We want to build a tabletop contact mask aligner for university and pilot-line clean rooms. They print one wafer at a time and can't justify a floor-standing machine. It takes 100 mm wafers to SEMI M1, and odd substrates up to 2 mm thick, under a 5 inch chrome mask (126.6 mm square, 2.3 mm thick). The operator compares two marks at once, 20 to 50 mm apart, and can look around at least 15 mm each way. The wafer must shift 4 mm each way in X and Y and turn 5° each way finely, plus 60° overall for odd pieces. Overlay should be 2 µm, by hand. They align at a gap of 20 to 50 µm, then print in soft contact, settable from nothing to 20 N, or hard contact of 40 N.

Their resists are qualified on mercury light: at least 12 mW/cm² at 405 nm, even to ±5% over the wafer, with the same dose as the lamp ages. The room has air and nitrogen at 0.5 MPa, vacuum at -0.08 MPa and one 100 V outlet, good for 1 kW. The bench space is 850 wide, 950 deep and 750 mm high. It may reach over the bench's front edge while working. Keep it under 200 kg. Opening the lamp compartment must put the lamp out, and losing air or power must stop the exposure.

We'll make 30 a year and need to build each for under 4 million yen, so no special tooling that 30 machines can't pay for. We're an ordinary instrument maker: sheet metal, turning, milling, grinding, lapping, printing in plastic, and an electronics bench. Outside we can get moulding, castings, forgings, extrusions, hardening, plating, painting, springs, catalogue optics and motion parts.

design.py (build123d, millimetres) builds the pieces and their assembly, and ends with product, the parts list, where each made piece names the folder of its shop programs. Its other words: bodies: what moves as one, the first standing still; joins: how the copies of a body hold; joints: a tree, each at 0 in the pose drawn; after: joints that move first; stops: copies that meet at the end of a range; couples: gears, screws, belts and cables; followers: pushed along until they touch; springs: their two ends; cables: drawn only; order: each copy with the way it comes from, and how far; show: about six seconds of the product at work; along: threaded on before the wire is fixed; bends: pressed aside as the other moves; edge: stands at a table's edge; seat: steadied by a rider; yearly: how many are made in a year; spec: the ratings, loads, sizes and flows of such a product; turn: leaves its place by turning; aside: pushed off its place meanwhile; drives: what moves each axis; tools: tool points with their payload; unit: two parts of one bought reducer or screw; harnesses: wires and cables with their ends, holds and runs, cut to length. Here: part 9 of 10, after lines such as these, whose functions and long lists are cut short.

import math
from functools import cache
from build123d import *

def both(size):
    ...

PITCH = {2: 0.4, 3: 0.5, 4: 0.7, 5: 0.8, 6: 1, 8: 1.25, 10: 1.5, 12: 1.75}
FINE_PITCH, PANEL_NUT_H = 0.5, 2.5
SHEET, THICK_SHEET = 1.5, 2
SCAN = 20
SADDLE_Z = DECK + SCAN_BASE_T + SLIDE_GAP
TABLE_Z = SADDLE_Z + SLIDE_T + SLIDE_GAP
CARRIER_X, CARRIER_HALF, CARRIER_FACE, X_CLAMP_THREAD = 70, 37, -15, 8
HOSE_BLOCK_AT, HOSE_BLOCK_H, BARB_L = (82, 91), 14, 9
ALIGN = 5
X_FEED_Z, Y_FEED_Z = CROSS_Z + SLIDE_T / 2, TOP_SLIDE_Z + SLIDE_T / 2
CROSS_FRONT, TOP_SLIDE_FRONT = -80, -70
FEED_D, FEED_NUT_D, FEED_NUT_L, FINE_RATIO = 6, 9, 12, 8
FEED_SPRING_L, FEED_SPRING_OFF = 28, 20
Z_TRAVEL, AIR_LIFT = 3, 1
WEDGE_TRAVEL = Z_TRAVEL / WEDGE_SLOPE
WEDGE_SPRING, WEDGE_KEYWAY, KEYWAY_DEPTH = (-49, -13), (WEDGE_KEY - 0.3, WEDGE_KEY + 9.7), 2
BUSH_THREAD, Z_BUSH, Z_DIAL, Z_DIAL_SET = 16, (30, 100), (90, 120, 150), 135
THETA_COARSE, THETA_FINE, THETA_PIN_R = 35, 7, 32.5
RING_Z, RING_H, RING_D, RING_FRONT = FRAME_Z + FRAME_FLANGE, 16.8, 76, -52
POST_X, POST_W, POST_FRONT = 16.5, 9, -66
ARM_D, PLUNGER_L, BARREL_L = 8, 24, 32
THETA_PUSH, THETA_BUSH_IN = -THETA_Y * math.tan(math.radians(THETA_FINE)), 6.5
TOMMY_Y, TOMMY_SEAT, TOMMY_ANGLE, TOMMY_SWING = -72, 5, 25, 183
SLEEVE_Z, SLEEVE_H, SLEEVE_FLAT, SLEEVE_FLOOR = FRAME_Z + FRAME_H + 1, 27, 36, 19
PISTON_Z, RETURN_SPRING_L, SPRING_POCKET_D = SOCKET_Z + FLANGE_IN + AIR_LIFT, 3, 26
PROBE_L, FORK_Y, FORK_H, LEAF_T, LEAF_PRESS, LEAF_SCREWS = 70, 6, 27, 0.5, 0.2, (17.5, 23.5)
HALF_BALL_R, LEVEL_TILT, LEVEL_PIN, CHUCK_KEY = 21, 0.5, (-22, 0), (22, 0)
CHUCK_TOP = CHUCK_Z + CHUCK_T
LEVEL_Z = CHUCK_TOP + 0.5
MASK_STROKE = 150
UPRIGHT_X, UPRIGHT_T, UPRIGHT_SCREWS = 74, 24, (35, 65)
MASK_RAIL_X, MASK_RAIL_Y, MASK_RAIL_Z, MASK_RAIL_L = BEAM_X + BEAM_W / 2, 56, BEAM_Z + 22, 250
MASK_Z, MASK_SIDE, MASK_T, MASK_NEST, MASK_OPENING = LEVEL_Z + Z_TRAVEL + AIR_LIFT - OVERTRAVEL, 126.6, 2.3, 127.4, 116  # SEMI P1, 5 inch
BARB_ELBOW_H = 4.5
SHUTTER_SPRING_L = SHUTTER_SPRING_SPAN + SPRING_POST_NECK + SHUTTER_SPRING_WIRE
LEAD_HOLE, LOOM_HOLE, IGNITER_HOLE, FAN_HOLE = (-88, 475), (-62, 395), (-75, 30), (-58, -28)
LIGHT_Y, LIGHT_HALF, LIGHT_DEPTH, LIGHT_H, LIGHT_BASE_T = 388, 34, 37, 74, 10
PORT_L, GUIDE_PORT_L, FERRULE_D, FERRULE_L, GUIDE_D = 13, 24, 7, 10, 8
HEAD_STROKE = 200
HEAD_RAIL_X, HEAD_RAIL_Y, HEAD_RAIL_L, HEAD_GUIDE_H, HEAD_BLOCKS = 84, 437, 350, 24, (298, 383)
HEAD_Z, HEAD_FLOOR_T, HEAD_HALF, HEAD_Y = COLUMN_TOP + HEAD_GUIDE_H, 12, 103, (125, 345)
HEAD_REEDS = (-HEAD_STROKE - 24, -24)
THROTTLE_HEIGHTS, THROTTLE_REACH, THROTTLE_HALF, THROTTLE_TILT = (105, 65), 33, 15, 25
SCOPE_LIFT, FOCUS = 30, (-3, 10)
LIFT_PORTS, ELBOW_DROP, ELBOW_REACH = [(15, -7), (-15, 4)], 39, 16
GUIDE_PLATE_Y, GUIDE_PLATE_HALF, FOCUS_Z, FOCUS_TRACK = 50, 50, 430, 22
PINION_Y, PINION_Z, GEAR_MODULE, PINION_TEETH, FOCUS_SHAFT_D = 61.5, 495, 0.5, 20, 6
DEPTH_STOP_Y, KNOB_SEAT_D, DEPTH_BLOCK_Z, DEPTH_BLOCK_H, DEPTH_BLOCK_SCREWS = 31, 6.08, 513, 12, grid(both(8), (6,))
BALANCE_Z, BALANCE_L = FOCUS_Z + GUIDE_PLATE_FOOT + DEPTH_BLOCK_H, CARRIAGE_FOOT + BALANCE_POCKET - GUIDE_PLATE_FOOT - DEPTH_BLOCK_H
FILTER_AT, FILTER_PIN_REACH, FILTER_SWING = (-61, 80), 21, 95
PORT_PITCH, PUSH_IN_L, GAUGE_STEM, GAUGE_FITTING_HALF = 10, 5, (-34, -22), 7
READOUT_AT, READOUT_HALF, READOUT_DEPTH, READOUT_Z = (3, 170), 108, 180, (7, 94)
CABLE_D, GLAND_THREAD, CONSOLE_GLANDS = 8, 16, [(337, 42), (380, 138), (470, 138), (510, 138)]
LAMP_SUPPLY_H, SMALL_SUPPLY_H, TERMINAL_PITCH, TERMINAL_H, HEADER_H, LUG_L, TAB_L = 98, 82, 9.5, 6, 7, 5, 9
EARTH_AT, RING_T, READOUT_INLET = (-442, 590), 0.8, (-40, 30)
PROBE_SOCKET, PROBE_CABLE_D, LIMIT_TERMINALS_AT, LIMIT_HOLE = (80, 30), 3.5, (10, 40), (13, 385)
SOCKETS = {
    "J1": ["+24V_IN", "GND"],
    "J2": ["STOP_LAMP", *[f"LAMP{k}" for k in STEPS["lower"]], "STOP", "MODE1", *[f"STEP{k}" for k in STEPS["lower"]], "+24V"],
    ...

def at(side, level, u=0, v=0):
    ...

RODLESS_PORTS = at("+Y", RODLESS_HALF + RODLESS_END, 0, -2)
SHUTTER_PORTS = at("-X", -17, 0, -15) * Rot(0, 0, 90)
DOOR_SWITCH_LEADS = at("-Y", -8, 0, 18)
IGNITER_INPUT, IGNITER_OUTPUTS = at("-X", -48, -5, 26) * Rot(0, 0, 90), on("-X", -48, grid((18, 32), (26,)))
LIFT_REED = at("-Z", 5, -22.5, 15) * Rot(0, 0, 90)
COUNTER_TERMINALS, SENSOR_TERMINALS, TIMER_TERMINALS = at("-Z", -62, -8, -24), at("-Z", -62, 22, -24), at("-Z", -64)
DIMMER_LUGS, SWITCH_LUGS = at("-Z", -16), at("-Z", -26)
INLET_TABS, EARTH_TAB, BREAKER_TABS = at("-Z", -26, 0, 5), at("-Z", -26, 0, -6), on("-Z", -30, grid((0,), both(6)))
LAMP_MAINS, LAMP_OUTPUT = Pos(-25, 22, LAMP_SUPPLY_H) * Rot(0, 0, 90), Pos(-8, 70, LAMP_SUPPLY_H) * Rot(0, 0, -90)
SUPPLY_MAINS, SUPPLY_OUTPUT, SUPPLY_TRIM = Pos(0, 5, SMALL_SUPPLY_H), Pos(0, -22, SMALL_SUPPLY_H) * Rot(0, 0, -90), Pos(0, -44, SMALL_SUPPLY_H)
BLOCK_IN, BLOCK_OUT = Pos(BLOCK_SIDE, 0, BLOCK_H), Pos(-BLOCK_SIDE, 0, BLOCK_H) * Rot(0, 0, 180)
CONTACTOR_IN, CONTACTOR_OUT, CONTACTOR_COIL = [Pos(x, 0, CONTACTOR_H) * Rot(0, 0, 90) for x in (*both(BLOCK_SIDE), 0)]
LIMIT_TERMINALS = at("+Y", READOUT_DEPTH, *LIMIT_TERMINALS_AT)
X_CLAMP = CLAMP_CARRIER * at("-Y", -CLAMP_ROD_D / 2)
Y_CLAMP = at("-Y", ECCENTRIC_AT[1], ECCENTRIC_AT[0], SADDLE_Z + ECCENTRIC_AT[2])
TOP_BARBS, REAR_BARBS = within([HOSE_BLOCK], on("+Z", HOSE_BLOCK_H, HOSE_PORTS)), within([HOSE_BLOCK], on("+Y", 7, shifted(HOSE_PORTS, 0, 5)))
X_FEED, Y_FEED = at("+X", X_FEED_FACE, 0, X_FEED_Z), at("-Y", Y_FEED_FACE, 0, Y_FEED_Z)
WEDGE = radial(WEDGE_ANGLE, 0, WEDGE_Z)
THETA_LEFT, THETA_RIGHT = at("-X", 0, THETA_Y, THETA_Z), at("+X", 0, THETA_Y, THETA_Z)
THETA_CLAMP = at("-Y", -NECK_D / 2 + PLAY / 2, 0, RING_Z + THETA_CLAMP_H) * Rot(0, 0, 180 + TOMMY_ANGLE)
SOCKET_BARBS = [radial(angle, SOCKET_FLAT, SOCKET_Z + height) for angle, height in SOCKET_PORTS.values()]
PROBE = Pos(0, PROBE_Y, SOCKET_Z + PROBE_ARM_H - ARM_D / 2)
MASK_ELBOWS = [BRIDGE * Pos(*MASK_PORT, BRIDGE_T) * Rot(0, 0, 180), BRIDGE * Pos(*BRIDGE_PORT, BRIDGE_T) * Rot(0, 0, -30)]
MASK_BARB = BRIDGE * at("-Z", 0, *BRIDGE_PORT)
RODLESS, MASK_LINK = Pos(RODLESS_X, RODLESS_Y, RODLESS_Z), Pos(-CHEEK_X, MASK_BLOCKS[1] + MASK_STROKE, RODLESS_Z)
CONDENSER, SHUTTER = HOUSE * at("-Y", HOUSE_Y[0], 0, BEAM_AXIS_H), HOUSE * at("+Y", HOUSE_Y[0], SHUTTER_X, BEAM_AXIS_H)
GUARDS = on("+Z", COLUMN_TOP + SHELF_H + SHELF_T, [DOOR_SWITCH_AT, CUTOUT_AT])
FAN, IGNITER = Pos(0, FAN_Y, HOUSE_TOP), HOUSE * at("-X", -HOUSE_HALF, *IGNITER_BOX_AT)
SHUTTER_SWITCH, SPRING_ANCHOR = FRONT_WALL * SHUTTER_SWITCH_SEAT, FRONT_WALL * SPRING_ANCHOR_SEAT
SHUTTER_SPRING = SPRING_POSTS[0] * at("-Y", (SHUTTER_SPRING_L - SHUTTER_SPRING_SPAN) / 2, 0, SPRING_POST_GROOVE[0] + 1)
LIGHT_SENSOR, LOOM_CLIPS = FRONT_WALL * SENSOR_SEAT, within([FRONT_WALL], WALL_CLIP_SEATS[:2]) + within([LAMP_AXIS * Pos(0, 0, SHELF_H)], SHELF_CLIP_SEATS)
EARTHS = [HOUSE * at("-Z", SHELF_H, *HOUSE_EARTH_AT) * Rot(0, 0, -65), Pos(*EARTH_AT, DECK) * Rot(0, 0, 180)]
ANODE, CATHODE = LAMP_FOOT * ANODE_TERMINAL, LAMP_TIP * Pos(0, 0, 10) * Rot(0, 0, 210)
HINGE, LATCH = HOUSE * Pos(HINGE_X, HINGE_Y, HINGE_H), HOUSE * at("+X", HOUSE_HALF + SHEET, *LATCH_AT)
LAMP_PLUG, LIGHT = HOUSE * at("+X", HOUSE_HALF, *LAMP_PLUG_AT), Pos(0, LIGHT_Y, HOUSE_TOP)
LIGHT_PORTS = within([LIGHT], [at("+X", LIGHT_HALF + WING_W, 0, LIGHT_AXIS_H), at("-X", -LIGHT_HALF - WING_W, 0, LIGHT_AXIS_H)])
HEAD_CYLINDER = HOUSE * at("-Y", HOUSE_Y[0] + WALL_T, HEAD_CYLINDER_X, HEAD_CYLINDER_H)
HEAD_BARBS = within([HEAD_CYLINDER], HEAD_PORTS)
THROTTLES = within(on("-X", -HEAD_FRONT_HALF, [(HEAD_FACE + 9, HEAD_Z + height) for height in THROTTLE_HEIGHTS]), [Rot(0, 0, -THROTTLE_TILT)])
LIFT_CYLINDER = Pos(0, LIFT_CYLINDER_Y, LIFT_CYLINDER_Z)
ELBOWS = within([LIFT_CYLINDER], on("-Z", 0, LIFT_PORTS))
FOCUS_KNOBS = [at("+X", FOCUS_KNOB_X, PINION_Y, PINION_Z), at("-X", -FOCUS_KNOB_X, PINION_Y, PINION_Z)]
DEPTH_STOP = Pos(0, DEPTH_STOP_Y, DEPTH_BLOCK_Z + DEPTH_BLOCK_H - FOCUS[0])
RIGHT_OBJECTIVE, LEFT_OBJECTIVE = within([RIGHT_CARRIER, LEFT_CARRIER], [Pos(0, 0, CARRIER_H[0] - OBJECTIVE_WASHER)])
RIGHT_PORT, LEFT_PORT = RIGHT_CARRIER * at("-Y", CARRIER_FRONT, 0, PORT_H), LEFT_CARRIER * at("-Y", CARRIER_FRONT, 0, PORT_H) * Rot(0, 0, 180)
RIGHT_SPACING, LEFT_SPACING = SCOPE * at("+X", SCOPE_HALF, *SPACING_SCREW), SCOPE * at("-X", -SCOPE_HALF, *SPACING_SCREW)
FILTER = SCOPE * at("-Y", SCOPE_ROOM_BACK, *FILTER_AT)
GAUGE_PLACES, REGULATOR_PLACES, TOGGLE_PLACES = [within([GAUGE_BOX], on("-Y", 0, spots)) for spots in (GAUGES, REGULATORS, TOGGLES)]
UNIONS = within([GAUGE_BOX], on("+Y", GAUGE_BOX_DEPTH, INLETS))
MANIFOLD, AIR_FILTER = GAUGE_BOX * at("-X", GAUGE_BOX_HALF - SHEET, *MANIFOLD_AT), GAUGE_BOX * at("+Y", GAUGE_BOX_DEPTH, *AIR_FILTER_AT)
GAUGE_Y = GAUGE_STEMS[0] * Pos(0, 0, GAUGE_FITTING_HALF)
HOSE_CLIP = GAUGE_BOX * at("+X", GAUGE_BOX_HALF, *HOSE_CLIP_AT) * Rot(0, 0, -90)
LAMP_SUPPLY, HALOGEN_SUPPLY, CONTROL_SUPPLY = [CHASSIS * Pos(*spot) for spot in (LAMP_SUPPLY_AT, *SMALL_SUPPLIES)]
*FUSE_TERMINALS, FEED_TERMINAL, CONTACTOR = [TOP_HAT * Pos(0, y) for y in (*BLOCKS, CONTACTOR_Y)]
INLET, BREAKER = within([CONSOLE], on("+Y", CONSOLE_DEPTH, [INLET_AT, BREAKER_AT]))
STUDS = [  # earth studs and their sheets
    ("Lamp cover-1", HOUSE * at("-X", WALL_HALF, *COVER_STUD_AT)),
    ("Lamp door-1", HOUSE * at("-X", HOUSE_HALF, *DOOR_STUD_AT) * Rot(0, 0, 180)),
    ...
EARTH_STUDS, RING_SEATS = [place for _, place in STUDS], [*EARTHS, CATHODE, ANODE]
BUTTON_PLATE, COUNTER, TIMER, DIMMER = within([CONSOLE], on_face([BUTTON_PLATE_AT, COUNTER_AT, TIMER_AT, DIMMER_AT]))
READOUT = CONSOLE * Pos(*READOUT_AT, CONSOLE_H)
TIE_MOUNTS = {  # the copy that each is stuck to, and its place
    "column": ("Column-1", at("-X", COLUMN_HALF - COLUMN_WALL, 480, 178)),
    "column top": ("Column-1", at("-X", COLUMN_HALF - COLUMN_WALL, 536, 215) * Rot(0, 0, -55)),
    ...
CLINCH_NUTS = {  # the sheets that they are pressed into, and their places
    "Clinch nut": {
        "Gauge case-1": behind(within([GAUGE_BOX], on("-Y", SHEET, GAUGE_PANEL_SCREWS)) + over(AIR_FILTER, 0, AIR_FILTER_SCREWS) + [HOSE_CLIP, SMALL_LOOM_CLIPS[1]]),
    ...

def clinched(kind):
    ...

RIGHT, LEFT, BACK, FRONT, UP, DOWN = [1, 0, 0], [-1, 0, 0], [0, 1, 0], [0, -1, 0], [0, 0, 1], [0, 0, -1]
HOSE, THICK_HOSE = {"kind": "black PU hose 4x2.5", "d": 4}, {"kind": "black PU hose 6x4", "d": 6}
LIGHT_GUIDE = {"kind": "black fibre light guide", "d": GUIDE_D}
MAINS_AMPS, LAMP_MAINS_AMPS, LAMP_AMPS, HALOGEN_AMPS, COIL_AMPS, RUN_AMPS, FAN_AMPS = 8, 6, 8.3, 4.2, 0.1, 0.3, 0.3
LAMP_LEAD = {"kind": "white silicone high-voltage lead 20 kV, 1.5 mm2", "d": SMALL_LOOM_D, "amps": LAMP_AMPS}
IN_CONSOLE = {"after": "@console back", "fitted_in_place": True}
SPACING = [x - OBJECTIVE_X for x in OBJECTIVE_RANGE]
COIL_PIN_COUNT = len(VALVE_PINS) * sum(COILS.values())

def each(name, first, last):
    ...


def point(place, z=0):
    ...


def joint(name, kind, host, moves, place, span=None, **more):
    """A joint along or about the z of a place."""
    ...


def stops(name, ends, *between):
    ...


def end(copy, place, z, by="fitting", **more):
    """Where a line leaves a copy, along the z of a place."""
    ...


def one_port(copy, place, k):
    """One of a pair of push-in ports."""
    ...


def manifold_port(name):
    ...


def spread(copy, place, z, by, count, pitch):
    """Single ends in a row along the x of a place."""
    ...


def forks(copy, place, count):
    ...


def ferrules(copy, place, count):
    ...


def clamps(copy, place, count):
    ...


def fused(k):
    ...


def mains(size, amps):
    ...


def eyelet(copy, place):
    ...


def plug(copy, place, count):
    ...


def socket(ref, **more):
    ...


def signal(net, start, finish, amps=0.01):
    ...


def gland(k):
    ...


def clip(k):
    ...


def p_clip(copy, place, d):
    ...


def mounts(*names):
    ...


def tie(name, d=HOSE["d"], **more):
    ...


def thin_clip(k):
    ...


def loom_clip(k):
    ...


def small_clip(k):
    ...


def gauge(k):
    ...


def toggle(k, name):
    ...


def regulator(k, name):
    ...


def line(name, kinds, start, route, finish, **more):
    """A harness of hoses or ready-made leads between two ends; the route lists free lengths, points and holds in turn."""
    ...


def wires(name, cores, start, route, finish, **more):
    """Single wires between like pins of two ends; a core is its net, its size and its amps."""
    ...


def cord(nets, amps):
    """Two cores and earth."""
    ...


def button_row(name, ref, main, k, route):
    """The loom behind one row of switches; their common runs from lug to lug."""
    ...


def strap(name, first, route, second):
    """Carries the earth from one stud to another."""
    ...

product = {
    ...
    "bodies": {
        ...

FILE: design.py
        "microscope": ["Short moving rail-5", "Short moving rail-6", "Focus carriage-1", "Rack-1", "M3x20 screw-7", "M3x20 screw-8", *each("Carriage screw", 1, 8),
                       "Scope body-1", *each("M5x16 screw", 9, 12), "Tube lens-1", *each("Prism post", 1, 3), "Dividing prism-1", "Scope rod-1", "Scope rod-2",
                           *each("Porro prism", 1, 2), *each("Arm lens", 1, 2), "Relay holder-1", "Relay lens-1", *each("M3x30 screw", 27, 28),
                       "Rod set screw-1", "Rod set screw-2", *each("Filter stop pin", 1, 2), "Binocular box-1", "Dioptre ring-1", "Dioptre ring-2", "Prism dome-1",
                       "Optics screw-22", "Optics screw-23", "Tube set screw-1", "Eyepiece-1", "Eyepiece-2", "Scope cover-1",
                       *each("Scope cover screw", 1, 4), "Drag screw-1"],
        "depth stop": ["Depth stop-1", "Depth knob-1"],
        "right objective": ["Objective carrier-1", "Splitter cube-1", "Side prism-1", "Objective washer-1", "Guide port-1", "Ferrule-3", "Ferrule thumb screw-1"],
        "left objective": ["Objective carrier-2", "Splitter cube-2", "Side prism-2", "Objective washer-2", "Guide port-2", "Ferrule-4", "Ferrule thumb screw-2"],
        "right barrel": ["Objective-1"],
        "left barrel": ["Objective-2"],
        "right spacing": ["Spacing screw-1", "Spacing clip-1"],
        "left spacing": ["Spacing screw-2", "Spacing clip-2"],
        "filter": ["Filter shaft-1", "Filter paddle-1", "Green filter-1", "Filter knob-1", "M3x4 set screw-4"],
    },
    "joins": [
        ["Name plate-1", "Base-1", "glue"],
        ["Turning mirror-1", "Mirror plate-1", "glue"],
        ["Pick-off plate-1", "Pick-off arm-1", "glue"],  # silicone
        *[[f"Yellow lens-{k}", f"Light wing-{k}", "glue"] for k in (1, 2)],  # silicone for 200 C
        ["Tunnel side-1", "Tunnel-1", "weld"],
        ["Chimney-1", "Collector-1", "press"],
        ["Contact bush-1", "Lamp socket-1", "press"],
        ["Contact bush-1", "Lamp plug-1", "clamp"],
        *[[f"Earth stud-{k}", host, "press"] for k, (host, _) in enumerate(STUDS, 1)],
        ["Clip stud-1", "Lamp cover-1", "press"],
        ["Clip stud-2", "Lamp side-1", "press"],
        *[[f"{kind}-{k}", host, "press"] for kind in CLINCH_NUTS for k, (host, _) in enumerate(clinched(kind), 1)],
        *[[copy, "Base-1", "glue"] for copy in each("Column dowel", 1, 2)],  # retaining compound, as on every pin and feed nut in iron
        *[[copy, "Tunnel-1", "glue"] for copy in each("Guide clip", 1, 3)],
        ["Guide clip-4", "Tunnel side-1", "glue"],
        *[[f"{kind} dial-{k}", f"{kind}-{k}", "glue"] for kind in ("Gauge", "Low gauge") for k in (1, 2)],
        *[[f"{kind} hand-{k}", f"{kind} dial-{k}", "press"] for kind in ("Gauge", "Low gauge") for k in (1, 2)],  # pressed on the movement's spindle, which turns it
        *[[copy, "Valve board-1", "solder"] for copy in each("Pin socket", 1, COIL_PIN_COUNT)],
        ["Y clamp spindle-1", "Eccentric-1", "press"],
        ["Stop pin-1", "Scan table-1", "press"],
        ["Feed nut-1", "Cross slide-1", "glue"],
        ["Stop pin-2", "Cross slide-1", "glue"],
        ["Feed nut-2", "Top slide-1", "glue"],
        ["Brake lining-1", "Scan table-1", "glue"],
        ["Feed bush-1", "Feed housing-1", "press"],
        ["Feed bush-2", "Feed bracket-1", "press"],
        ["Short dowel-1", "Bearing frame-1", "glue"],
        ["Bearing outer ring-1", "Bearing frame-1", "press"],
        ["Bearing outer ring-2", "Bearing frame-1", "press"],
        ["Ball bush-1", "Theta sleeve-1", "glue"],  # retaining compound: a press fit would change its preload
        ["Tommy bar-1", "Theta clamp-1", "press"],
        ["Thrust ball-1", "Ram-1", "press"],
        ["Tip ball-1", "Z screw-1", "press"],
        ["Guide pin-1", "Ball socket-1", "press"],
        ["Fork pin-1", "Probe bracket-1", "press"],
        ["Guide pin-2", "Chuck-1", "press"],
        *[[copy, "Chuck-1", "glue"] for copy in each("Wafer pin", 1, 3)],  # set to a gauge in retaining compound, after lapping
        ["Chuck-1", "Half ball-1", "rests"],  # the O-ring on the spigot and the wafer's vacuum hold it too
        ["Wafer-1", "Chuck-1", "rests"],
        *[[copy, "Bridge-1", "press"] for copy in each("Short dowel", 2, 4)],
        ["Plug ball-1", "Mask holder-1", "press"],
        *[[copy, "Lift frame-1", "press"] for copy in each("Focus bush", 1, 2)],
        ["Pinion pin-1", "Pinion-1", "press"],
        ["Pinion pin-1", "Focus shaft-1", "press"],
        ["Focus collar-1", "Focus knob-1", "press"],
        ["Focus collar-2", "Focus knob-2", "press"],
        ["Depth knob-1", "Depth stop-1", "press"],
        ["Tube lens-1", "Scope body-1", "glue"],
        ["Relay lens-1", "Relay holder-1", "glue"],
        *[[copy, "Scope body-1", "press"] for copy in each("Prism post", 1, 3)],
        *[[f"Porro prism-{k}", f"Prism post-{k + 1}", "glue"] for k in (1, 2)],
        *[[f"Arm lens-{k}", f"Porro prism-{k}", "glue"] for k in (1, 2)],  # optical cement
        ["Dividing prism-1", "Prism post-1", "glue"],
        ["Splitter cube-1", "Objective carrier-1", "glue"],
        ["Side prism-1", "Objective carrier-1", "glue"],
        ["Splitter cube-2", "Objective carrier-2", "glue"],
        ["Side prism-2", "Objective carrier-2", "glue"],
        ["Filter stop pin-1", "Scope body-1", "press"],
        ["Filter stop pin-2", "Scope body-1", "press"],
        ["Filter paddle-1", "Filter shaft-1", "press"],
        ["Green filter-1", "Filter paddle-1", "glue"],
        *[[copy, "Binocular box-1", "rests"] for copy in each("Eyepiece", 1, 2)],
        *[[copy, "Column-1", "glue"] for copy in each("Guide clip", 5, 8)],
        *[[*mounts(name), host, "glue"] for name, (host, _) in TIE_MOUNTS.items()],
        ["Mains inlet-1", "Console back-1", "snap"],
        *[[copy, "Top-hat rail-1", "snap"] for copy in (*each("Fuse terminal", 1, 3), "Feed terminal-1", "Lamp contactor-1", *each("End stop", 1, 2))],
        *[[copy, "Feed terminal-1", "press"] for copy in each("Jumper", 1, 2)],  # plugged into the spring contacts of all four terminals
        ["Breaker-1", "Console back-1", "snap"],
        ["Light counter-1", "Console cover-1", "snap"],
        ["Timer-1", "Console cover-1", "snap"],
        ["Dimmer knob-1", "Dimmer-1", "press"],
        ["Readout case-1", "Console cover-1", "rests"],
    ],
    "joints": [
        joint("scan x", "slide", "frame", "saddle", at("+X", 0, 0, SADDLE_Z), both(SCAN), after={"x clamp": 90}, holds_by=["X clamp spindle-1", "Clamp rod-1"]),
        joint("x clamp", "screw", "saddle", "x clamp", X_CLAMP, (0, 9 * 360), pitch=PITCH[X_CLAMP_THREAD], comes_out=True),
        joint("scan y", "slide", "saddle", "table", at("+Y", 0, 0, TABLE_Z), both(SCAN), after={"y clamp": 90}, holds_by=["Eccentric-1", "Brake lining-1"]),
        joint("y clamp", "hinge", "saddle", "y clamp", Y_CLAMP, holds_by=["Eccentric-1", "Brake lining-1"]),
        joint("align x", "slide", "table", "cross slide", at("+X", 0, 0, X_FEED_Z), both(ALIGN)),
        joint("x knob", "hinge", "table", "x knob", X_FEED, both(360 * ALIGN / PITCH[FEED_D])),
        joint("x fine", "hinge", "table", "x fine", X_FEED),
        joint("align y", "slide", "cross slide", "top slide", at("-Y", 0, 0, Y_FEED_Z), both(ALIGN)),
        joint("y knob", "hinge", "cross slide", "y knob", Y_FEED, both(360 * ALIGN / PITCH[FEED_D])),
        joint("y fine", "hinge", "cross slide", "y fine", Y_FEED),
        joint("theta coarse", "hinge", "top slide", "theta ring", Pos(0, 0, RING_Z), both(THETA_COARSE), after={"theta clamp": 20}, holds_by=["Theta clamp-1", "Bearing frame-1"]),
        joint("theta clamp", "screw", "theta ring", "theta clamp", THETA_CLAMP, (0, TOMMY_SWING), pitch=PITCH[6]),
        joint("theta screw", "screw", "theta ring", "theta screw", THETA_RIGHT, both(360 * THETA_PUSH / FINE_PITCH), pitch=FINE_PITCH),
        joint("theta fine", "hinge", "theta ring", "sleeve", Pos(0, 0, SLEEVE_Z), both(THETA_FINE)),
        joint("theta plunger", "slide", "theta ring", "plunger", THETA_RIGHT, both(THETA_PUSH + 0.1)),
        joint("z dial", "screw", "top slide", "z dial", WEDGE * at("-Z", Z_BUSH[0]), (0, 360 * WEDGE_TRAVEL / FINE_PITCH), pitch=FINE_PITCH),
        joint("wedge", "slide", "top slide", "wedge", WEDGE * at("-Z", 0), (0, WEDGE_TRAVEL)),
        joint("z", "slide", "sleeve", "ram", Pos(0, 0, SLEEVE_Z), (0, Z_TRAVEL)),
        joint("contact lift", "slide", "ram", "socket", Pos(0, 0, PISTON_Z), (0, AIR_LIFT)),
        joint("probe", "slide", "sleeve", "probe", PROBE, (0, Z_TRAVEL + AIR_LIFT)),
        joint("levelling", "ball", "socket", "chuck", Pos(0, 0, LEVEL_Z), {"tilt": both(LEVEL_TILT), "lean": both(LEVEL_TILT), "turn": both(0.5)}, lifts_off=True, holds_by="load"),  # the mask sets the tilt, and vacuum in the socket locks it
        joint("mask slide", "slide", "table", "mask stage", at("-Y", MASK_STROKE, 0, MASK_RAIL_Z), (0, MASK_STROKE)),
        joint("head slide", "slide", "frame", "head", at("-Y", HEAD_BLOCKS[0], 0, HEAD_Z), (0, HEAD_STROKE)),
        joint("microscope lift", "slide", "head", "lift", LIFT_CYLINDER, (0, SCOPE_LIFT)),
        joint("focus", "slide", "lift", "microscope", Pos(0, GUIDE_PLATE_Y, FOCUS_Z), FOCUS),
        joint("focus knob", "hinge", "lift", "focus knob", FOCUS_KNOBS[1], [360 * z / (math.pi * GEAR_MODULE * PINION_TEETH) for z in FOCUS], holds_by=["Friction washer-1", "Lift frame-1"]),
        joint("depth stop", "screw", "microscope", "depth stop", DEPTH_STOP, (360 * FOCUS[0], 16 * 360), pitch=PITCH[6], comes_out=True, holds_by=["Drag screw-1", "Depth stop-1"]),
        joint("right objective", "slide", "microscope", "right objective", RIGHT_SPACING, SPACING),
        joint("right spacing", "hinge", "microscope", "right spacing", RIGHT_SPACING, [-360 * x / PITCH[5] for x in SPACING[::-1]]),
        joint("left objective", "slide", "microscope", "left objective", LEFT_SPACING, SPACING),
        joint("left spacing", "hinge", "microscope", "left spacing", LEFT_SPACING, [-360 * x / PITCH[5] for x in SPACING[::-1]]),
        *[joint(f"{side} focus", "screw", f"{side} objective", f"{side} barrel", place * at("-Z", 0), (0, 5.2 * 360), pitch=0.75, comes_out=True, holds_by=[f"Objective washer-{k}", f"Objective-{k}"])
          for k, side, place in ((1, "right", RIGHT_OBJECTIVE), (2, "left", LEFT_OBJECTIVE))],  # the first turn brings each half field into focus by itself
        joint("filter", "hinge", "microscope", "filter", FILTER, (0, FILTER_SWING)),  # swings past centre, and its weight keeps it on either pin
        joint("shutter", "hinge", "frame", "shutter", SHUTTER, (0, 90)),
        joint("lamp door", "hinge", "frame", "door", HINGE, (0, 170), after={"latch": 90}, holds_by="hand"),
        joint("latch", "hinge", "door", "latch", LATCH, holds_by=["Latch knob-1", "Latch body-1"]),  # its quarter-turn stops and friction ring lie inside the bought latch
    ],
    "stops": [
        *stops("scan x", [-SCAN], "Clamp carrier-1", "Rod post-1"),
        *stops("scan x", [SCAN], "Clamp carrier-1", "Rod cap-1"),
        *stops("scan y", [-SCAN], "Scan dog-1", "Scan stop-1"),
        *stops("scan y", [SCAN], "Scan dog-1", "Scan stop-2"),
        *stops("align x", both(ALIGN), "Cross slide-1", "Stop pin-1"),
        *stops("align y", both(ALIGN), "Top slide-1", "Stop pin-2"),
        *stops("theta coarse", both(THETA_COARSE), "Theta ring-1", "Short dowel-1"),
        *stops("theta clamp", [0], "Theta clamp-1", "Bearing frame-1"),
        *stops("theta clamp", [TOMMY_SWING], "Tommy bar-1", "Post lock screw-2"),
        *stops("theta screw", [-360 * THETA_PUSH / FINE_PITCH], "Theta clip-1", "Theta bush-1"),
        *stops("z", (0, Z_TRAVEL), "Ram-1", "Key screw-2"),
        *stops("contact lift", [0], "Ball socket-1", "Ram-1"),
        *stops("contact lift", [AIR_LIFT], "Quill-1", "Ram-1"),
        *stops("mask slide", [0], "Rodless slider-1", "Rodless tube-1"),
        *stops("mask slide", [MASK_STROKE], "M4x8 screw-1", "Mask stop screw-1"),
        *stops("head slide", [0], "Head lug-1", "Stopper-1"),
        *stops("head slide", [HEAD_STROKE], "Head dog-1", "Stopper-2"),
        *stops("microscope lift", (0, SCOPE_LIFT), "Lift piston-1", "Lift cylinder-1"),
        *stops("focus", FOCUS[:1], "Depth stop-1", "Depth block-1"),
        *stops("focus", FOCUS[1:], "Focus carriage-1", "Depth block-1"),
        *stops("filter", [0], "Filter paddle-1", "Filter stop pin-1"),
        *stops("filter", [FILTER_SWING], "Filter paddle-1", "Filter stop pin-2"),
        *stops("lamp door", [0], "Lamp door-1", "Lamp cover-1"),
    ],
    "couples": [
        {"follows": "align x", "drive": "x knob", "ratio": -PITCH[FEED_D] / 360, "between": ["Feed nut-1", "X feed screw-1"]},
        {"follows": "align y", "drive": "y knob", "ratio": -PITCH[FEED_D] / 360, "between": ["Feed nut-2", "Y feed screw-1"]},
        {"follows": "x fine", "drive": "x knob", "ratio": FINE_RATIO, "between": ["Reducer shaft-1", "Reducer sleeve-1"], "unit": True},
        {"follows": "y fine", "drive": "y knob", "ratio": FINE_RATIO, "between": ["Reducer shaft-2", "Reducer sleeve-2"], "unit": True},
        {"follows": "focus", "drive": "focus knob", "ratio": math.pi * GEAR_MODULE * PINION_TEETH / 360, "between": ["Rack-1", "Pinion-1"]},
        {"follows": "right objective", "drive": "right spacing", "ratio": -PITCH[5] / 360, "between": ["Objective carrier-1", "Spacing screw-1"]},
        {"follows": "left objective", "drive": "left spacing", "ratio": -PITCH[5] / 360, "between": ["Objective carrier-2", "Spacing screw-2"]},
    ],
    "followers": [
        {"joint": "wedge", "between": ["Wedge-1", "Tip ball-1"], "toward": -1},
        {"joint": "z", "between": ["Thrust ball-1", "Wedge-1"], "toward": -1},
        {"joint": "theta fine", "between": ["Arm pin-1", "Theta screw-1"], "toward": -1},
        {"joint": "theta plunger", "between": ["Theta plunger-1", "Arm pin-1"], "toward": -1},
        {"joint": "probe", "between": ["Probe plunger-1", "Arm pin-2"], "toward": 1},
    ],
    "bends": [["Arm leaf-1", "Arm pin-2"]],
    "springs": [
        {"copy": "Feed spring-1", "from": ["table", [UPRIGHT_X - UPRIGHT_T / 2, FEED_SPRING_OFF, X_FEED_Z]], "to": ["cross slide", [UPRIGHT_X - UPRIGHT_T / 2 - FEED_SPRING_L, FEED_SPRING_OFF, X_FEED_Z]]},
        {"copy": "Feed spring-2", "from": ["cross slide", [-FEED_SPRING_OFF, CROSS_FRONT, Y_FEED_Z]], "to": ["top slide", [-FEED_SPRING_OFF, CROSS_FRONT + FEED_SPRING_L, Y_FEED_Z]]},
        {"copy": "Wedge spring-1", "from": ["top slide", point(WEDGE, WEDGE_SPRING[0])], "to": ["wedge", point(WEDGE, WEDGE_SPRING[1])]},
        {"copy": "Plunger spring-1", "from": ["plunger", point(THETA_RIGHT, ARM_D / 2 + PLUNGER_L)], "to": ["theta ring", point(THETA_RIGHT, POST_X + POST_W / 2 + BARREL_L - 2)]},
        {"copy": "Return spring-1", "from": ["socket", [0, 0, PISTON_Z - RETURN_SPRING_L]], "to": ["ram", [0, 0, PISTON_Z]]},
        {"copy": "Balance spring-1", "from": ["lift", [0, DEPTH_STOP_Y, BALANCE_Z]], "to": ["microscope", [0, DEPTH_STOP_Y, BALANCE_Z + BALANCE_L]]},
        {"copy": "Shutter spring-1", "from": ["shutter", point(SHUTTER_SPRING)], "to": ["frame", point(SHUTTER_SPRING, SHUTTER_SPRING_L)]},
    ],
    # Forces at 0.5 MPa, less a fifth for the seals; the contact lift is regulated to 0.2 MPa at most
    "drives": [
        {"joint": "mask slide", "by": ["Rodless tube-1", "Rodless slider-1"], "rated": 31, "peak": 39, "speed": 100, "brake": False},
        {"joint": "head slide", "by": ["Head cylinder-1", "Head cylinder rod-1"], "rated": 69, "peak": 86, "speed": 100, "brake": False},
        {"joint": "microscope lift", "by": ["Lift cylinder-1", "Lift piston-1"], "rated": 196, "peak": 245, "speed": 40, "brake": False},
        {"joint": "contact lift", "by": ["Ball socket-1", "Ram-1"], "rated": 113, "peak": 141, "speed": 2, "brake": False},
        {"joint": "shutter", "by": ["Shutter actuator-1", "Shutter shaft-1"], "rated": 0.25, "peak": 0.32, "speed": 600, "brake": False},
    ],

    "tools": [
        {"on": "Chuck-1", "at": [0, 0, CHUCK_TOP], "payload_kg": 0.04},
        {"on": "Mask holder-1", "at": [0, MASK_STROKE, MASK_Z], "payload_kg": 0.1},
    ],
    # Mains, 100 V 8 A: inlet, 15 A breaker, feed terminal; from there by the contactor to the lamp supply, and by a fuse each to halogen supply,
    # control supply and readout. Earth goes to the console's back and the base first, then to the rail; toothed washers bond the sides, and a strap the cover.
    # 60 V 8.3 A: lamp supply, Lamp cable, Igniter feed, igniter, Anode and Cathode lead. The cable's third core earths the lamp house and its cover, and straps the door, side and igniter box.
    # The igniter's pulse goes to the cathode, at the lamp's top; the socket never has more than the supply's own voltage.
    # 12 V 4.2 A: halogen supply, set by the dimmer, through the Lamp house loom to the illuminator.
    # 24 V 1 A: control supply to the board, which fuses it for the buttons (J2, J3), timer, counter and readout (J4), valves (J5), reed switches (J6, J7), shutter switch and fan (J7).
    # Stop button, thermal cut-out, door switch and the board's run relay lie in series, and feed the valves and the lamp contactor. The relay holds itself
    # through that chain, and only the start button pulls it in again. The lower selector switches the lamp; the fan runs on, and its stall puts the lamp out.
    # Air, 0.5 MPa: filter, toggle 4, drive regulator; from there toggle 3 and regulator 2, 0.2 MPa at most, for the contact lift and, by a choke, the ball.
    # Nitrogen: toggle 2, regulator 1. Vacuum: toggle 1, past its gauge. With the valves off, the three slides stand still, the shutter shuts and the chuck drops.
    # The head travels only while its button is held. If the shutter's switch doesn't see it shut within 0.5 s of its valve going off, the lamp is put out.
    # The mask slide runs only while the readout's limit contact is closed: the probe then finds the chuck within 1 of its lowest, and even a tilted 2 mm substrate passes.
    "harnesses": [
        line("Right light guide", [LIGHT_GUIDE], end("Light port-2", LIGHT_PORTS[1], PORT_L + FERRULE_L, "mould", drawn="Ferrule-2"),
             [192, [-125, 340, 580], clip(1), 256, [70, 228, 560], clip(2), 672, [125, 20, 525], [145, -160, 505], [75, -230, 385]],
             end("Guide port-1", RIGHT_PORT, GUIDE_PORT_L + FERRULE_L, "mould", drawn="Ferrule-3")),
        line("Left light guide", [LIGHT_GUIDE], end("Light port-1", LIGHT_PORTS[0], PORT_L + FERRULE_L, "mould", drawn="Ferrule-1"),
             [180, [140, 335, 580], clip(3), 241, [-55, 240, 572], clip(4), 699, [-107, 20, 570], [-112, -160, 540], [-62, -225, 400]],
             end("Guide port-2", LEFT_PORT, GUIDE_PORT_L + FERRULE_L, "mould", drawn="Ferrule-4")),
        line("Microscope up", [THICK_HOSE], end("Throttle-1", THROTTLES[0] * at("-Y", 0, 0, THROTTLE_REACH), THROTTLE_HALF), [190, [-136, 82, 374], [-108, 75, 342]],
             end("Lift cylinder-1", ELBOWS[0] * at("-X", 0, 0, ELBOW_DROP), ELBOW_REACH, drawn="Elbow-1")),
        line("Microscope down", [THICK_HOSE], end("Throttle-2", THROTTLES[1] * at("-Y", 0, 0, THROTTLE_REACH), THROTTLE_HALF), [130, [-118, 85, 336], [-75, 87, 333]],
             end("Lift cylinder-1", ELBOWS[1] * at("-X", 0, 0, ELBOW_DROP), ELBOW_REACH, drawn="Elbow-2")),
        line("Contact lift air", [HOSE], end("Ball socket-1", SOCKET_BARBS[0], BARB_L, drawn="Barb-9"), [220, [-25, 80, 220], [25, 105, 195]], end("Barb-3", TOP_BARBS[0], BARB_L)),
        line("Wafer vacuum", [HOSE], end("Ball socket-1", SOCKET_BARBS[1], BARB_L, drawn="Barb-10"), [185, [35, 75, 228], [62, 105, 190]], end("Barb-4", TOP_BARBS[1], BARB_L)),
        line("Ball float and lock", [HOSE], end("Ball socket-1", SOCKET_BARBS[2], BARB_L, drawn="Barb-11"), [185, [46, 55, 234], [55, 92, 215], [80, 98, 180]], end("Barb-5", TOP_BARBS[2], BARB_L)),
        line("Contact lift feed", [HOSE], manifold_port("contact lift"), [345, [8, 256, 135]], end("Barb-6", REAR_BARBS[0], BARB_L)),
        line("Wafer vacuum feed", [HOSE], manifold_port("wafer"), [366, [18, 270, 143]], end("Barb-7", REAR_BARBS[1], BARB_L)),
        line("Ball feed", [HOSE], manifold_port("ball"), [366, [26, 272, 128]], end("Barb-8", REAR_BARBS[2], BARB_L)),
        line("Head back", [HOSE], manifold_port("head back"), [72, tie("column front"), 145, [-40, 340, 164], [-38, 366, 195]], end("Head cylinder-1", HEAD_BARBS[0], BARB_L, drawn="Barb-1")),
        line("Head forward", [HOSE], manifold_port("head forward"), [315, [-45, 314, 168], [-26, 340, 165], [40, 415, 168], tie("column"), 70, tie("column top"), 151, [44, 561, 255], [20, 593, 283]],
             end("Head cylinder-1", HEAD_BARBS[1], BARB_L, drawn="Barb-2")),
        line("Mask slide back", [HOSE], manifold_port("mask back"), [188, [-78, 292, 194], [-78, 240, 195]], one_port("Rodless tube-1", RODLESS * RODLESS_PORTS, 1)),
        line("Mask slide forward", [HOSE], manifold_port("mask forward"), [188, [-88, 305, 208], [-88, 240, 200]], one_port("Rodless tube-1", RODLESS * RODLESS_PORTS, 0)),
        line("Mask vacuum link", [HOSE], end("Mask elbow-1", MASK_ELBOWS[0] * at("+X", 0, 0, BARB_ELBOW_H), BARB_L), [62],
             end("Mask elbow-2", MASK_ELBOWS[1] * at("+X", 0, 0, BARB_ELBOW_H), BARB_L), after="Mask elbow-2"),
        line("Mask vacuum", [HOSE], manifold_port("mask"), [286, [-62, 270, 150], [-55, 205, 165]], end("Mask barb-1", MASK_BARB, BARB_L)),
        line("Probe cable", [{"kind": "black PUR probe cable", "d": PROBE_CABLE_D, "amps": 0.06}], end("Probe body-1", PROBE * at("+Y", 0, 0, 4 - PROBE_L), 9, "lead"),
             [170, [0, 95, 150], [-22, 85, 125], thin_clip(1), 240, [-120, 180, 95], thin_clip(2), 150, [-110, 345, 100], thin_clip(3), 335, [-228, 450, 170], [-250, 480, 262]],
             end("Readout case-1", READOUT * at("+Y", READOUT_DEPTH, *PROBE_SOCKET), 3, "M8 4")),
        line("Shutter open", [HOSE], manifold_port("shutter open") | {"after": "@manifold"}, [140, tie("shutter open", after="@gauge case"), 149, [-152, 318, 440], [-152, 326, 468], [-135, 329, 473], [-106, 334, 475]],
             one_port("Shutter actuator-1", SHUTTER * SHUTTER_PORTS, 0), after="Grommet-4"),
        line("Air to main toggle", [HOSE], end("Air filter-1", AIR_FILTER * at("-Z", 0), PUSH_IN_L), [80, [-198, 316, 338], tie("main air"), 103, [-212, 320, 445]], toggle(4, "in"), after="Union nut-1"),
        line("Air to drive regulator", [HOSE], toggle(4, "out"), [85, [-176, 328, 472]], regulator(3, "in"), after="Toggle nut-1"),
        line("Air to contact toggle", [HOSE], regulator(3, "branch"),
             [86, [-166, 332, 498], tie("contact air", after="@gauge panel"), 128, [-198, 340, 420], [-205, 328, 368]], toggle(3, "in"), after="Toggle nut-1"),
        line("Air to contact regulator", [HOSE], toggle(3, "out"), [85, [-176, 328, 369]], regulator(2, "in"), after="Toggle nut-1"),
        line("Nitrogen to toggle", [HOSE], end("Bulkhead union-2", UNIONS[1] * at("-Z", -17), 0),
             [128, [-186, 304, 408], [-200, 304, 360], tie("nitrogen"), 99, [-211, 328, 268]], toggle(2, "in"), after="Union nut-1"),
        line("Nitrogen to regulator", [HOSE], toggle(2, "out"), [85, [-176, 328, 266]], regulator(1, "in"), after="Toggle nut-1"),
        line("Vacuum to toggle", [HOSE], end("Bulkhead union-1", UNIONS[0] * at("-Z", -17), 0), [310, [-214, 311, 400], [-215, 318, 180]], toggle(1, "in"), after="Union nut-1"),
        *[line(f"Gauge {k + 1} line", [HOSE], regulator(k, "gauge"), [62, point(GAUGE_PLACES[k] * Pos(18, 0), -61)], gauge(k + 1), after="Toggle nut-1") for k in (1, 2, 3)],
        line("Vacuum to gauge", [HOSE], toggle(1, "out"), [80, [-195, 330, 169]], one_port("Gauge Y-1", GAUGE_Y, 1), after="Toggle nut-1"),
        line("Drive supply", [HOSE], regulator(3, "out"), [275, [-146, 324, 485], [-172, 338, 440], [-160, 336, 320]], manifold_port("drive air"), after="Union nut-1"),
        line("Contact supply", [HOSE], regulator(2, "out"), [400, [-143, 332, 370], [-180, 336, 310], [-186, 336, 140], [-178, 322, 100], [-162, 304, 92]],
             manifold_port("contact air"), after="M3x6 button screw-6"),
        line("Nitrogen supply", [HOSE], regulator(1, "out"), [305, [-147, 326, 288], [-160, 338, 262], [-178, 339, 225], [-184, 339, 125], [-168, 334, 90]],
             manifold_port("nitrogen"), after="M3x6 button screw-6"),
        line("Vacuum supply", [HOSE], one_port("Gauge Y-1", GAUGE_Y, 0), [92, [-209, 332, 170], tie("vacuum", after="Union nut-1"), 118, [-200, 298, 90], [-165, 308, 86]],
             manifold_port("vacuum"), after="M3x6 button screw-6"),
        wires("Mains inlet", mains("AWG14", MAINS_AMPS)[:2], spread("Mains inlet-1", INLET * INLET_TABS, TAB_L, "spade 6.3", 2, 13), [95, [-417, 520, 222]],
              spread("Breaker-1", BREAKER * BREAKER_TABS[0], TAB_L, "spade 6.3", 2, 13)),
        wires("Inlet earth", mains("AWG14", 0)[2:], end("Mains inlet-1", INLET * EARTH_TAB, TAB_L, "spade 6.3"), [125, [-452, 528, 226], [-470, 550, 234], [-472, 582, 234]],
              eyelet("Earth stud-3", EARTH_STUDS[2] * Rot(0, 0, 90)), after="Breaker-1"),
        wires("Main earth", mains("AWG14", 0)[2:], eyelet("Earth stud-3", EARTH_STUDS[2] * Rot(0, 0, -90)), [150, [-476, 570, 150], [-485, 560, 120], [-482, 585, 90]],
              eyelet("Earth screw-2", EARTHS[1]), after="Earth screw-2"),
        {"name": "Mains feed", "after": "Jumper-1",
         "ends": {"breaker": spread("Breaker-1", BREAKER * BREAKER_TABS[1], TAB_L, "spade 6.3", 2, 13) | {"after": "@console back"},
                  "earth": eyelet("Earth screw-2", EARTHS[1] * Rot(0, 0, 180)), "rail": clamps("Feed terminal-1", FEED_TERMINAL * BLOCK_IN, 3)},
         "holds": {"m": tie("mains", 7), "t": tie("earth", 3.5)},
         "runs": [{"via": ["rail", 130, [-416, 446, 205], [-400, 478, 218], "m", 40, "breaker"], "cover": "twisted"},
                  ["rail", 135, [-410, 446, 178], [-403, 480, 176], "t", 135, [-404, 565, 135], [-402, 588, 98], "earth"]],
         "wires": [[net, start, f"rail.{k}", size, amps] for k, (start, (net, size, amps)) in enumerate(zip(("breaker.1", "breaker.2", "earth.1"), mains("AWG14", MAINS_AMPS)), 1)]},
        {"name": "Lamp supply mains", "after": "Jumper-1",
         "ends": {"rail": clamps("Feed terminal-1", FEED_TERMINAL * BLOCK_OUT, 3), "supply": forks("Lamp supply-1", LAMP_SUPPLY * LAMP_MAINS, 3),
                  "in": clamps("Lamp contactor-1", CONTACTOR * CONTACTOR_IN, 2), "out": clamps("Lamp contactor-1", CONTACTOR * CONTACTOR_OUT, 2)},
         "runs": [["rail", 70, [-454, 456, 185], "in"], ["out", 70, [-412, 472, 200], "supply"], ["rail", 135, [-458, 448, 200], [-420, 474, 210], "supply"]],
         "wires": [[net, f"rail.{k}", finish, size, amps] for k, (finish, (net, size, amps)) in enumerate(zip(("in.1", "in.2", "supply.3"), mains("AWG14", LAMP_MAINS_AMPS)), 1)]
                  + [[net, f"out.{k}", f"supply.{k}", size, amps] for k, (net, size, amps) in enumerate(mains("AWG14", LAMP_MAINS_AMPS)[:2], 1)]},
        wires("Halogen supply mains", mains("AWG18", 0.7), fused(1), [108, [-455, 395, 188], tie("halogen mains", 5), 39],
              forks("Halogen supply-1", HALOGEN_SUPPLY * SUPPLY_MAINS, 3), after="Short pillar-1"),
        wires("Control supply mains", mains("AWG18", 0.5), fused(2), [132, [-445, 410, 190], tie("control mains", 5), 39],
              forks("Control supply-1", CONTROL_SUPPLY * SUPPLY_MAINS, 3), after="Short pillar-1"),
        line("Readout cord", cord("LN", 0.1), fused(3),
             [290, [-450, 430, 212], [-400, 424, 232], [-345, 455, 224], [-300, 500, 218], gland(3), 355, [-185, 505, 250], [-250, 505, 284], [-380, 490, 278]],
             end("Readout case-1", READOUT * at("+Y", READOUT_DEPTH, *READOUT_INLET), 0, "C13", row=RIGHT)),
        wires("Control power", [("+24V_IN", "AWG20 red", 1), ("GND", "AWG20 black", 1)], forks("Control supply-1", CONTROL_SUPPLY * SUPPLY_OUTPUT, 2),
              [140, [-368, 275, 182], [-358, 325, 160]], socket("J1")),
        wires("Dimmer", [(net, "AWG24 white", 0.001) for net in ("TRIM_LOW", "TRIM", "TRIM_HIGH")], plug("Halogen supply-1", HALOGEN_SUPPLY * SUPPLY_TRIM, 3),
              [255, [-425, 228, 215], [-340, 232, 200], [-295, 200, 165]], spread("Dimmer-1", DIMMER * DIMMER_LUGS, LUG_L, "solder", 3, 4)),
        {"name": "Timer and counter",
         "ends": {"board": socket("J4"), "timer": ferrules("Timer-1", TIMER * TIMER_TERMINALS, 4), "counter": ferrules("Light counter-1", COUNTER * COUNTER_TERMINALS, 4),
                  "readout": ferrules("Readout case-1", READOUT * LIMIT_TERMINALS, 2)},
         "holds": {"t": tie("counter", 3.2), "o": tie("over the board", 3), "r": tie("readout", 3)},
         "runs": [["board", 110, [-362, 240, 150], "timer"], ["board", 90, [-374, 235, 140], [-380, 211, 126], "t", 70, [-436, 198, 120], "counter"],
                  ["board", 142, [-368, 253, 180], [-361, 260, 232], "o", 91, "r"], {"via": ["r", 115, [-359, 408, 232], [-359, 420, 248], [-359, 418, 275], "readout"], "cover": "sleeve"}],
         "wires": [signal(net, f"board.{k + 1}", f"{('timer', 'counter', 'readout')[k // 4]}.{k % 4 + 1}", 0.13) for k, net in enumerate(SOCKETS["J4"])]},
        button_row("lower", "J2", "Stop button", 0, [125, [-351, 196, 138], [-340, 178, 98], "t", 115, [-256, 125, 90]]),
        button_row("upper", "J3", "Start button", 1, [105, [-295, 215, 152], "t", 95, [-252, 135, 135]]),
        {"name": "Valves and slides",
         "ends": {"J5": socket("J5", fitted_in_place=True), "J6": socket("J6", fitted_in_place=True), "valves": {"board": "Valve board-1", "ref": "J1", "fitted_in_place": True, "after": "Union nut-1"},
                  "mask": spread("Rodless tube-1", RODLESS * RODLESS_PORTS * Pos(0, -11), 0, "lead", 3, 1.5), "raise": manifold_port("scope up"), "lower": manifold_port("scope down"),
                  "scope": spread("Lift cylinder-1", LIFT_CYLINDER * LIFT_REED, 0, "lead", 3, 1.5),
                  **{name: end(f"Throttle-{k + 1}", THROTTLES[k] * at("+Y", 0, 0, THROTTLE_REACH), THROTTLE_HALF) for k, name in enumerate(("up", "down"))}},
         "holds": {"y1": {"at": [-268, 335, 138], "along": BACK}, "gland": gland(1), "y2": small_clip(2),
                   "t": tie("valve loom", 3.5), "y3": {"at": [-126, 294, 278], "along": UP}, "clip": p_clip("Hose clip-1", HOSE_CLIP, CABLE_D), "edge": thin_clip(4), "seat": thin_clip(5)},
         "runs": [["J5", 100, [-275, 285, 148], "y1", 80, [-268, 362, 126], "gland", 80, [-205, 360, 123], [-205, 345, 124], "valves"], ["J6", 45, "y1"],
                  {"via": ["gland", 135, [-150, 368, 110], "y2"], "cover": "sleeve"}, {"via": ["y2", 215, [-125, 270, 120], [-110, 240, 200], "mask"], "cover": "sleeve"},
                  {"via": ["y2", 104, [-129, 288, 130], "t", 90, "y3"], "cover": "sleeve"},
                  {"via": ["clip", 410, [-125, 275, 440], [-125, 200, 420], [-135, 125, 335], "edge", 110, [-75, 91, 330], [-45, 100, 312], "seat", 47, "scope"], "cover": "sleeve"},
                  ["lower", 84, [-110, 316, 236], "y3"], ["raise", 80, [-110, 307, 236], "y3", 25, "clip"],
                  ["clip", 405, [-122, 280, 490], [-132, 195, 490], "up"], ["clip", 385, [-118, 280, 460], [-132, 195, 460], "down"]],
         "wires": [signal(net, f"J5.{k}", f"valves.{k}", 0.17 if net == "+24V_RUN" else 0.02) for k, net in enumerate(SOCKETS["J5"], 1)]
                  + [signal(net, f"J6.{k + 1}", f"{'mask' if k < 3 else 'scope'}.{k % 3 + 1}") for k, net in enumerate(SOCKETS["J6"])],
         "cables": [{**HOSE, "from": "raise", "to": "up"}, {**HOSE, "from": "lower", "to": "down"}]},
        line("Lamp cable", cord(("ARC+", "ARC-"), LAMP_AMPS), forks("Lamp supply-1", LAMP_SUPPLY * LAMP_OUTPUT, 3),
             [110, gland(4), 165, [-120, 562, 225], clip(8), 130, [-92, 585, 148], [-80, 606, 120], clip(5), 80, clip(6), 130, [80, 606, 120], [92, 585, 148], clip(7), 84],
             end("Lamp connector-1", LAMP_PLUG * at("+X", 0, 0, 8), 27, "mould"), after="@console back"),
        {"name": "Igniter feed", "after": "@shelf",
         "ends": {"plug": {**spread("Lamp connector-1", LAMP_PLUG * Rot(0, 0, 90), -SHEET - 7.5, "solder", 3, 5), "out": UP},
                  "igniter": ferrules("Igniter-1", IGNITER * IGNITER_INPUT, 2), "earth": eyelet("Earth screw-1", EARTHS[0]),
                  "cover": eyelet("Earth stud-1", EARTH_STUDS[0] * Rot(0, 0, 90))},
         "holds": {f"c{k}": loom_clip(k) for k in (3, 4, 5)},
         "runs": [{"via": ["plug", 83, [104, 574, 310], [104, 592, 340], "c3"], "dressed": True}, {"via": ["plug", 74, [104, 571, 340], "earth"], "dressed": True},
                  {"via": ["plug", 102, [106, 576, 340], [107, 575, 368], "cover"], "dressed": True},
                  ["c3", 140, "c4", 85, [-88, 580, 349], "c5", 150, [-94, 492, 348], [-91, 479, 362], [-112, 466, 380], [-135, 445, 380], "igniter"]],
         "wires": [["ARC+", "plug.1", "igniter.1", "AWG16 silicone red", LAMP_AMPS], ["ARC-", "plug.2", "igniter.2", "AWG16 silicone black", LAMP_AMPS],
                   *[["PE", "plug.3", f"{name}.1", "AWG16 silicone green-yellow", 0] for name in ("earth", "cover")]]},
        line("Anode lead", [LAMP_LEAD], end("Igniter-1", IGNITER * IGNITER_OUTPUTS[1], 3, "screw", after="M3x6 button screw-4"),
             [110, [-112, 472, 379], [-88, 471, 357], small_clip(3), 185, [-22, 456, 325], [-15, 478, 255]],
             eyelet("Lamp socket-1", ANODE), after="@lamp socket"),
        line("Cathode lead", [LAMP_LEAD], end("Igniter-1", IGNITER * IGNITER_OUTPUTS[0], 3, "screw", after="M3x6 button screw-4"), [165, [-112, 470, 386], [-60, 490, 410]],
             eyelet("Cathode clamp-1", CATHODE), after="Terminal screw-1"),  # hangs free, so that the hot lamp can grow
        strap("Door strap", 1, [150, [85, 555, 440]], 2),
        strap("Lamp side strap", 4, [120, [-90, 535, 545]], 5),
        strap("Igniter box strap", 6, [150, [-135, 395, 537]], 7),
        strap("Console cover strap", 8, [150, [-345, 580, 226]], 9),
        {"name": "Lamp house", "after": "Optics screw-20",
         "ends": {"J7": socket("J7") | IN_CONSOLE, "coil": clamps("Lamp contactor-1", CONTACTOR * CONTACTOR_COIL, 2) | IN_CONSOLE,
                  "supply": forks("Halogen supply-1", HALOGEN_SUPPLY * SUPPLY_OUTPUT, 2) | IN_CONSOLE,
                  "counter": ferrules("Light counter-1", COUNTER * SENSOR_TERMINALS, 2) | {"after": "@console cover"},
                  "sensor": end("Light sensor-1", LIGHT_SENSOR * at("+X", 0, 0, 13), 8, "SMA"),
                  "shutter": spread("Shutter switch-1", SHUTTER_SWITCH * Rot(0, 0, -90) * at("-Y", -8, 0, 5), 0, "lead", 3, 1.5),
                  "door": spread("Door switch-1", GUARDS[0] * DOOR_SWITCH_LEADS, 0, "lead", 2, 3), "cutout": spread("Thermal cut-out-1", GUARDS[1], 12, "lead", 2, 3),
                  "fan": spread("Fan-1", FAN * at("-X", -40, FAN_HOLE[1], 12) * Rot(0, 0, 90), 0, "solder", 3, 3),
                  "halogen": spread("Halogen socket-1", LIGHT * at("+Y", 7.5, 0, LIGHT_BASE_T + 8), 0, "screw", 2, 6),
                  **{name: spread("Head cylinder-1", HEAD_CYLINDER * at("+Y", 14, 0, z), 0, "lead", 2, 1.5) | {"fitted_in_place": True} for name, z in zip(("back", "forward"), HEAD_REEDS)}},
         "holds": {"y0": tie("low volts", 6.5, after="@console back"), "y1": tie("lamp loom", 7, after="@console back"), "out": gland(2) | {"after": "@console back"}, "in": gland(5),
                   "y2": {"at": [*LOOM_HOLE, 372], "along": UP}, "y3": {"at": [-97, 395, 324], "along": RIGHT}, "c1": loom_clip(1), "c2": loom_clip(2), "c3": small_clip(1),
                   "t1": loom_clip(6), "t2": small_clip(5), "t3": small_clip(4), "t4": small_clip(6), "t5": tie("coil", 2.8, after="@console back")},
         "runs": [["J7", 125, [-318, 345, 180], [-320, 362, 202], "y1", 88, "out"], ["coil", 122, [-426, 458, 204], "t5", 86, [-335, 372, 202], "y1"],
                  ["supply", 95, [-410, 254, 197], [-380, 266, 184], "y0"],
                  ["counter", 150, [-388, 200, 135], [-380, 250, 160], "y0", 128, [-345, 345, 194], "y1"],
                  {"via": ["out", 160, [-178, 405, 270], "in", 29, "y3"], "cover": "sleeve"},
                  ["y3", 75, [-55, 388, 320], "forward"], {"via": ["y3", 132, [-88, 415, 326], [-100, 470, 328], "t4", 125, [-85, 570, 330], [-48, 583, 318], "back"], "cover": "sleeve"},
                  ["y3", 75, [-66, 395, 340], "y2", 80, [-66, 418, 400], "cutout"], ["y2", 70, [-85, 378, 392], "c1", 100, "c2", 72, [-90, 366, 539], "t1", 125, [-12, 385, 546], [0, 414, 560], [0, 414, 578], "halogen"],
                  {"via": ["c2", 105, [-85, 390, 552], "t2", 105, [-60, 485, 552], [-58, 502, 567], "fan"], "cover": "sleeve"},
                  ["c2", 70, [-94, 366, 526], [-68, 365, 524], "shutter"],
                  ["y2", 100, [-30, 385, 385], "c3", 85, [50, 368, 400], "sensor"], {"via": ["c3", 122, [80, 380, 378], "t3", 58, "door"], "cover": "sleeve"}],
         "wires": [signal("+24V", "J7.1", "forward.1"), signal("+24V", "forward.1", "back.1"), signal("HEAD_BACK", "J7.2", "back.2"), signal("HEAD_FORWARD", "J7.3", "forward.2"),
                   signal("+24V", "J7.4", "fan.1", FAN_AMPS), signal("GND", "J7.5", "fan.2", FAN_AMPS), signal("FAN_STALL", "J7.6", "fan.3"),
                   signal("STOP", "J7.7", "cutout.1", RUN_AMPS), signal("COOL", "cutout.2", "door.1", RUN_AMPS), signal("GUARDS", "door.2", "J7.8", RUN_AMPS),
                   signal("+24V_RUN", "J7.9", "coil.1", COIL_AMPS), signal("CONTACTOR", "coil.2", "J7.10", COIL_AMPS),
                   signal("+24V", "J7.11", "shutter.1"), signal("GND", "J7.12", "shutter.2"), signal("SHUTTER_SHUT", "J7.13", "shutter.3"),
                   ["+12V", "supply.1", "halogen.1", "AWG16 silicone red", HALOGEN_AMPS], ["0V", "supply.2", "halogen.2", "AWG16 silicone black", HALOGEN_AMPS]],
         "cables": [{"kind": "PTFE coax", "d": 1.8, "from": "counter", "to": "sensor", "amps": 0.001}]},
    ],
    "order": [
        {"put": ["Base-1"]},
        {"put": [*each("Foot", 1, 4)], "from": DOWN, "travel": 60},
        {"put": ["Carrying rod-1", "Carrying rod-2"], "from": RIGHT, "travel": 60},
        {"put": [*each("Sill spacer", 1, 3)], "from": FRONT, "travel": 60},
        {"put": ["Sill-1"], "from": FRONT, "travel": 60},
        {"put": ["Sill strip-1"], "from": FRONT, "travel": 60},
        {"put": [*each("Sill screw", 1, 3)], "from": FRONT, "travel": 65},
        {"put": ["Name plate-1"], "from": UP, "travel": 60},
        {"put": ["Cable clip-2", "Cable clip-3"], "from": UP, "travel": 60},
        {"put": ["Clip screw-2", "Clip screw-3"], "from": UP, "travel": 60},
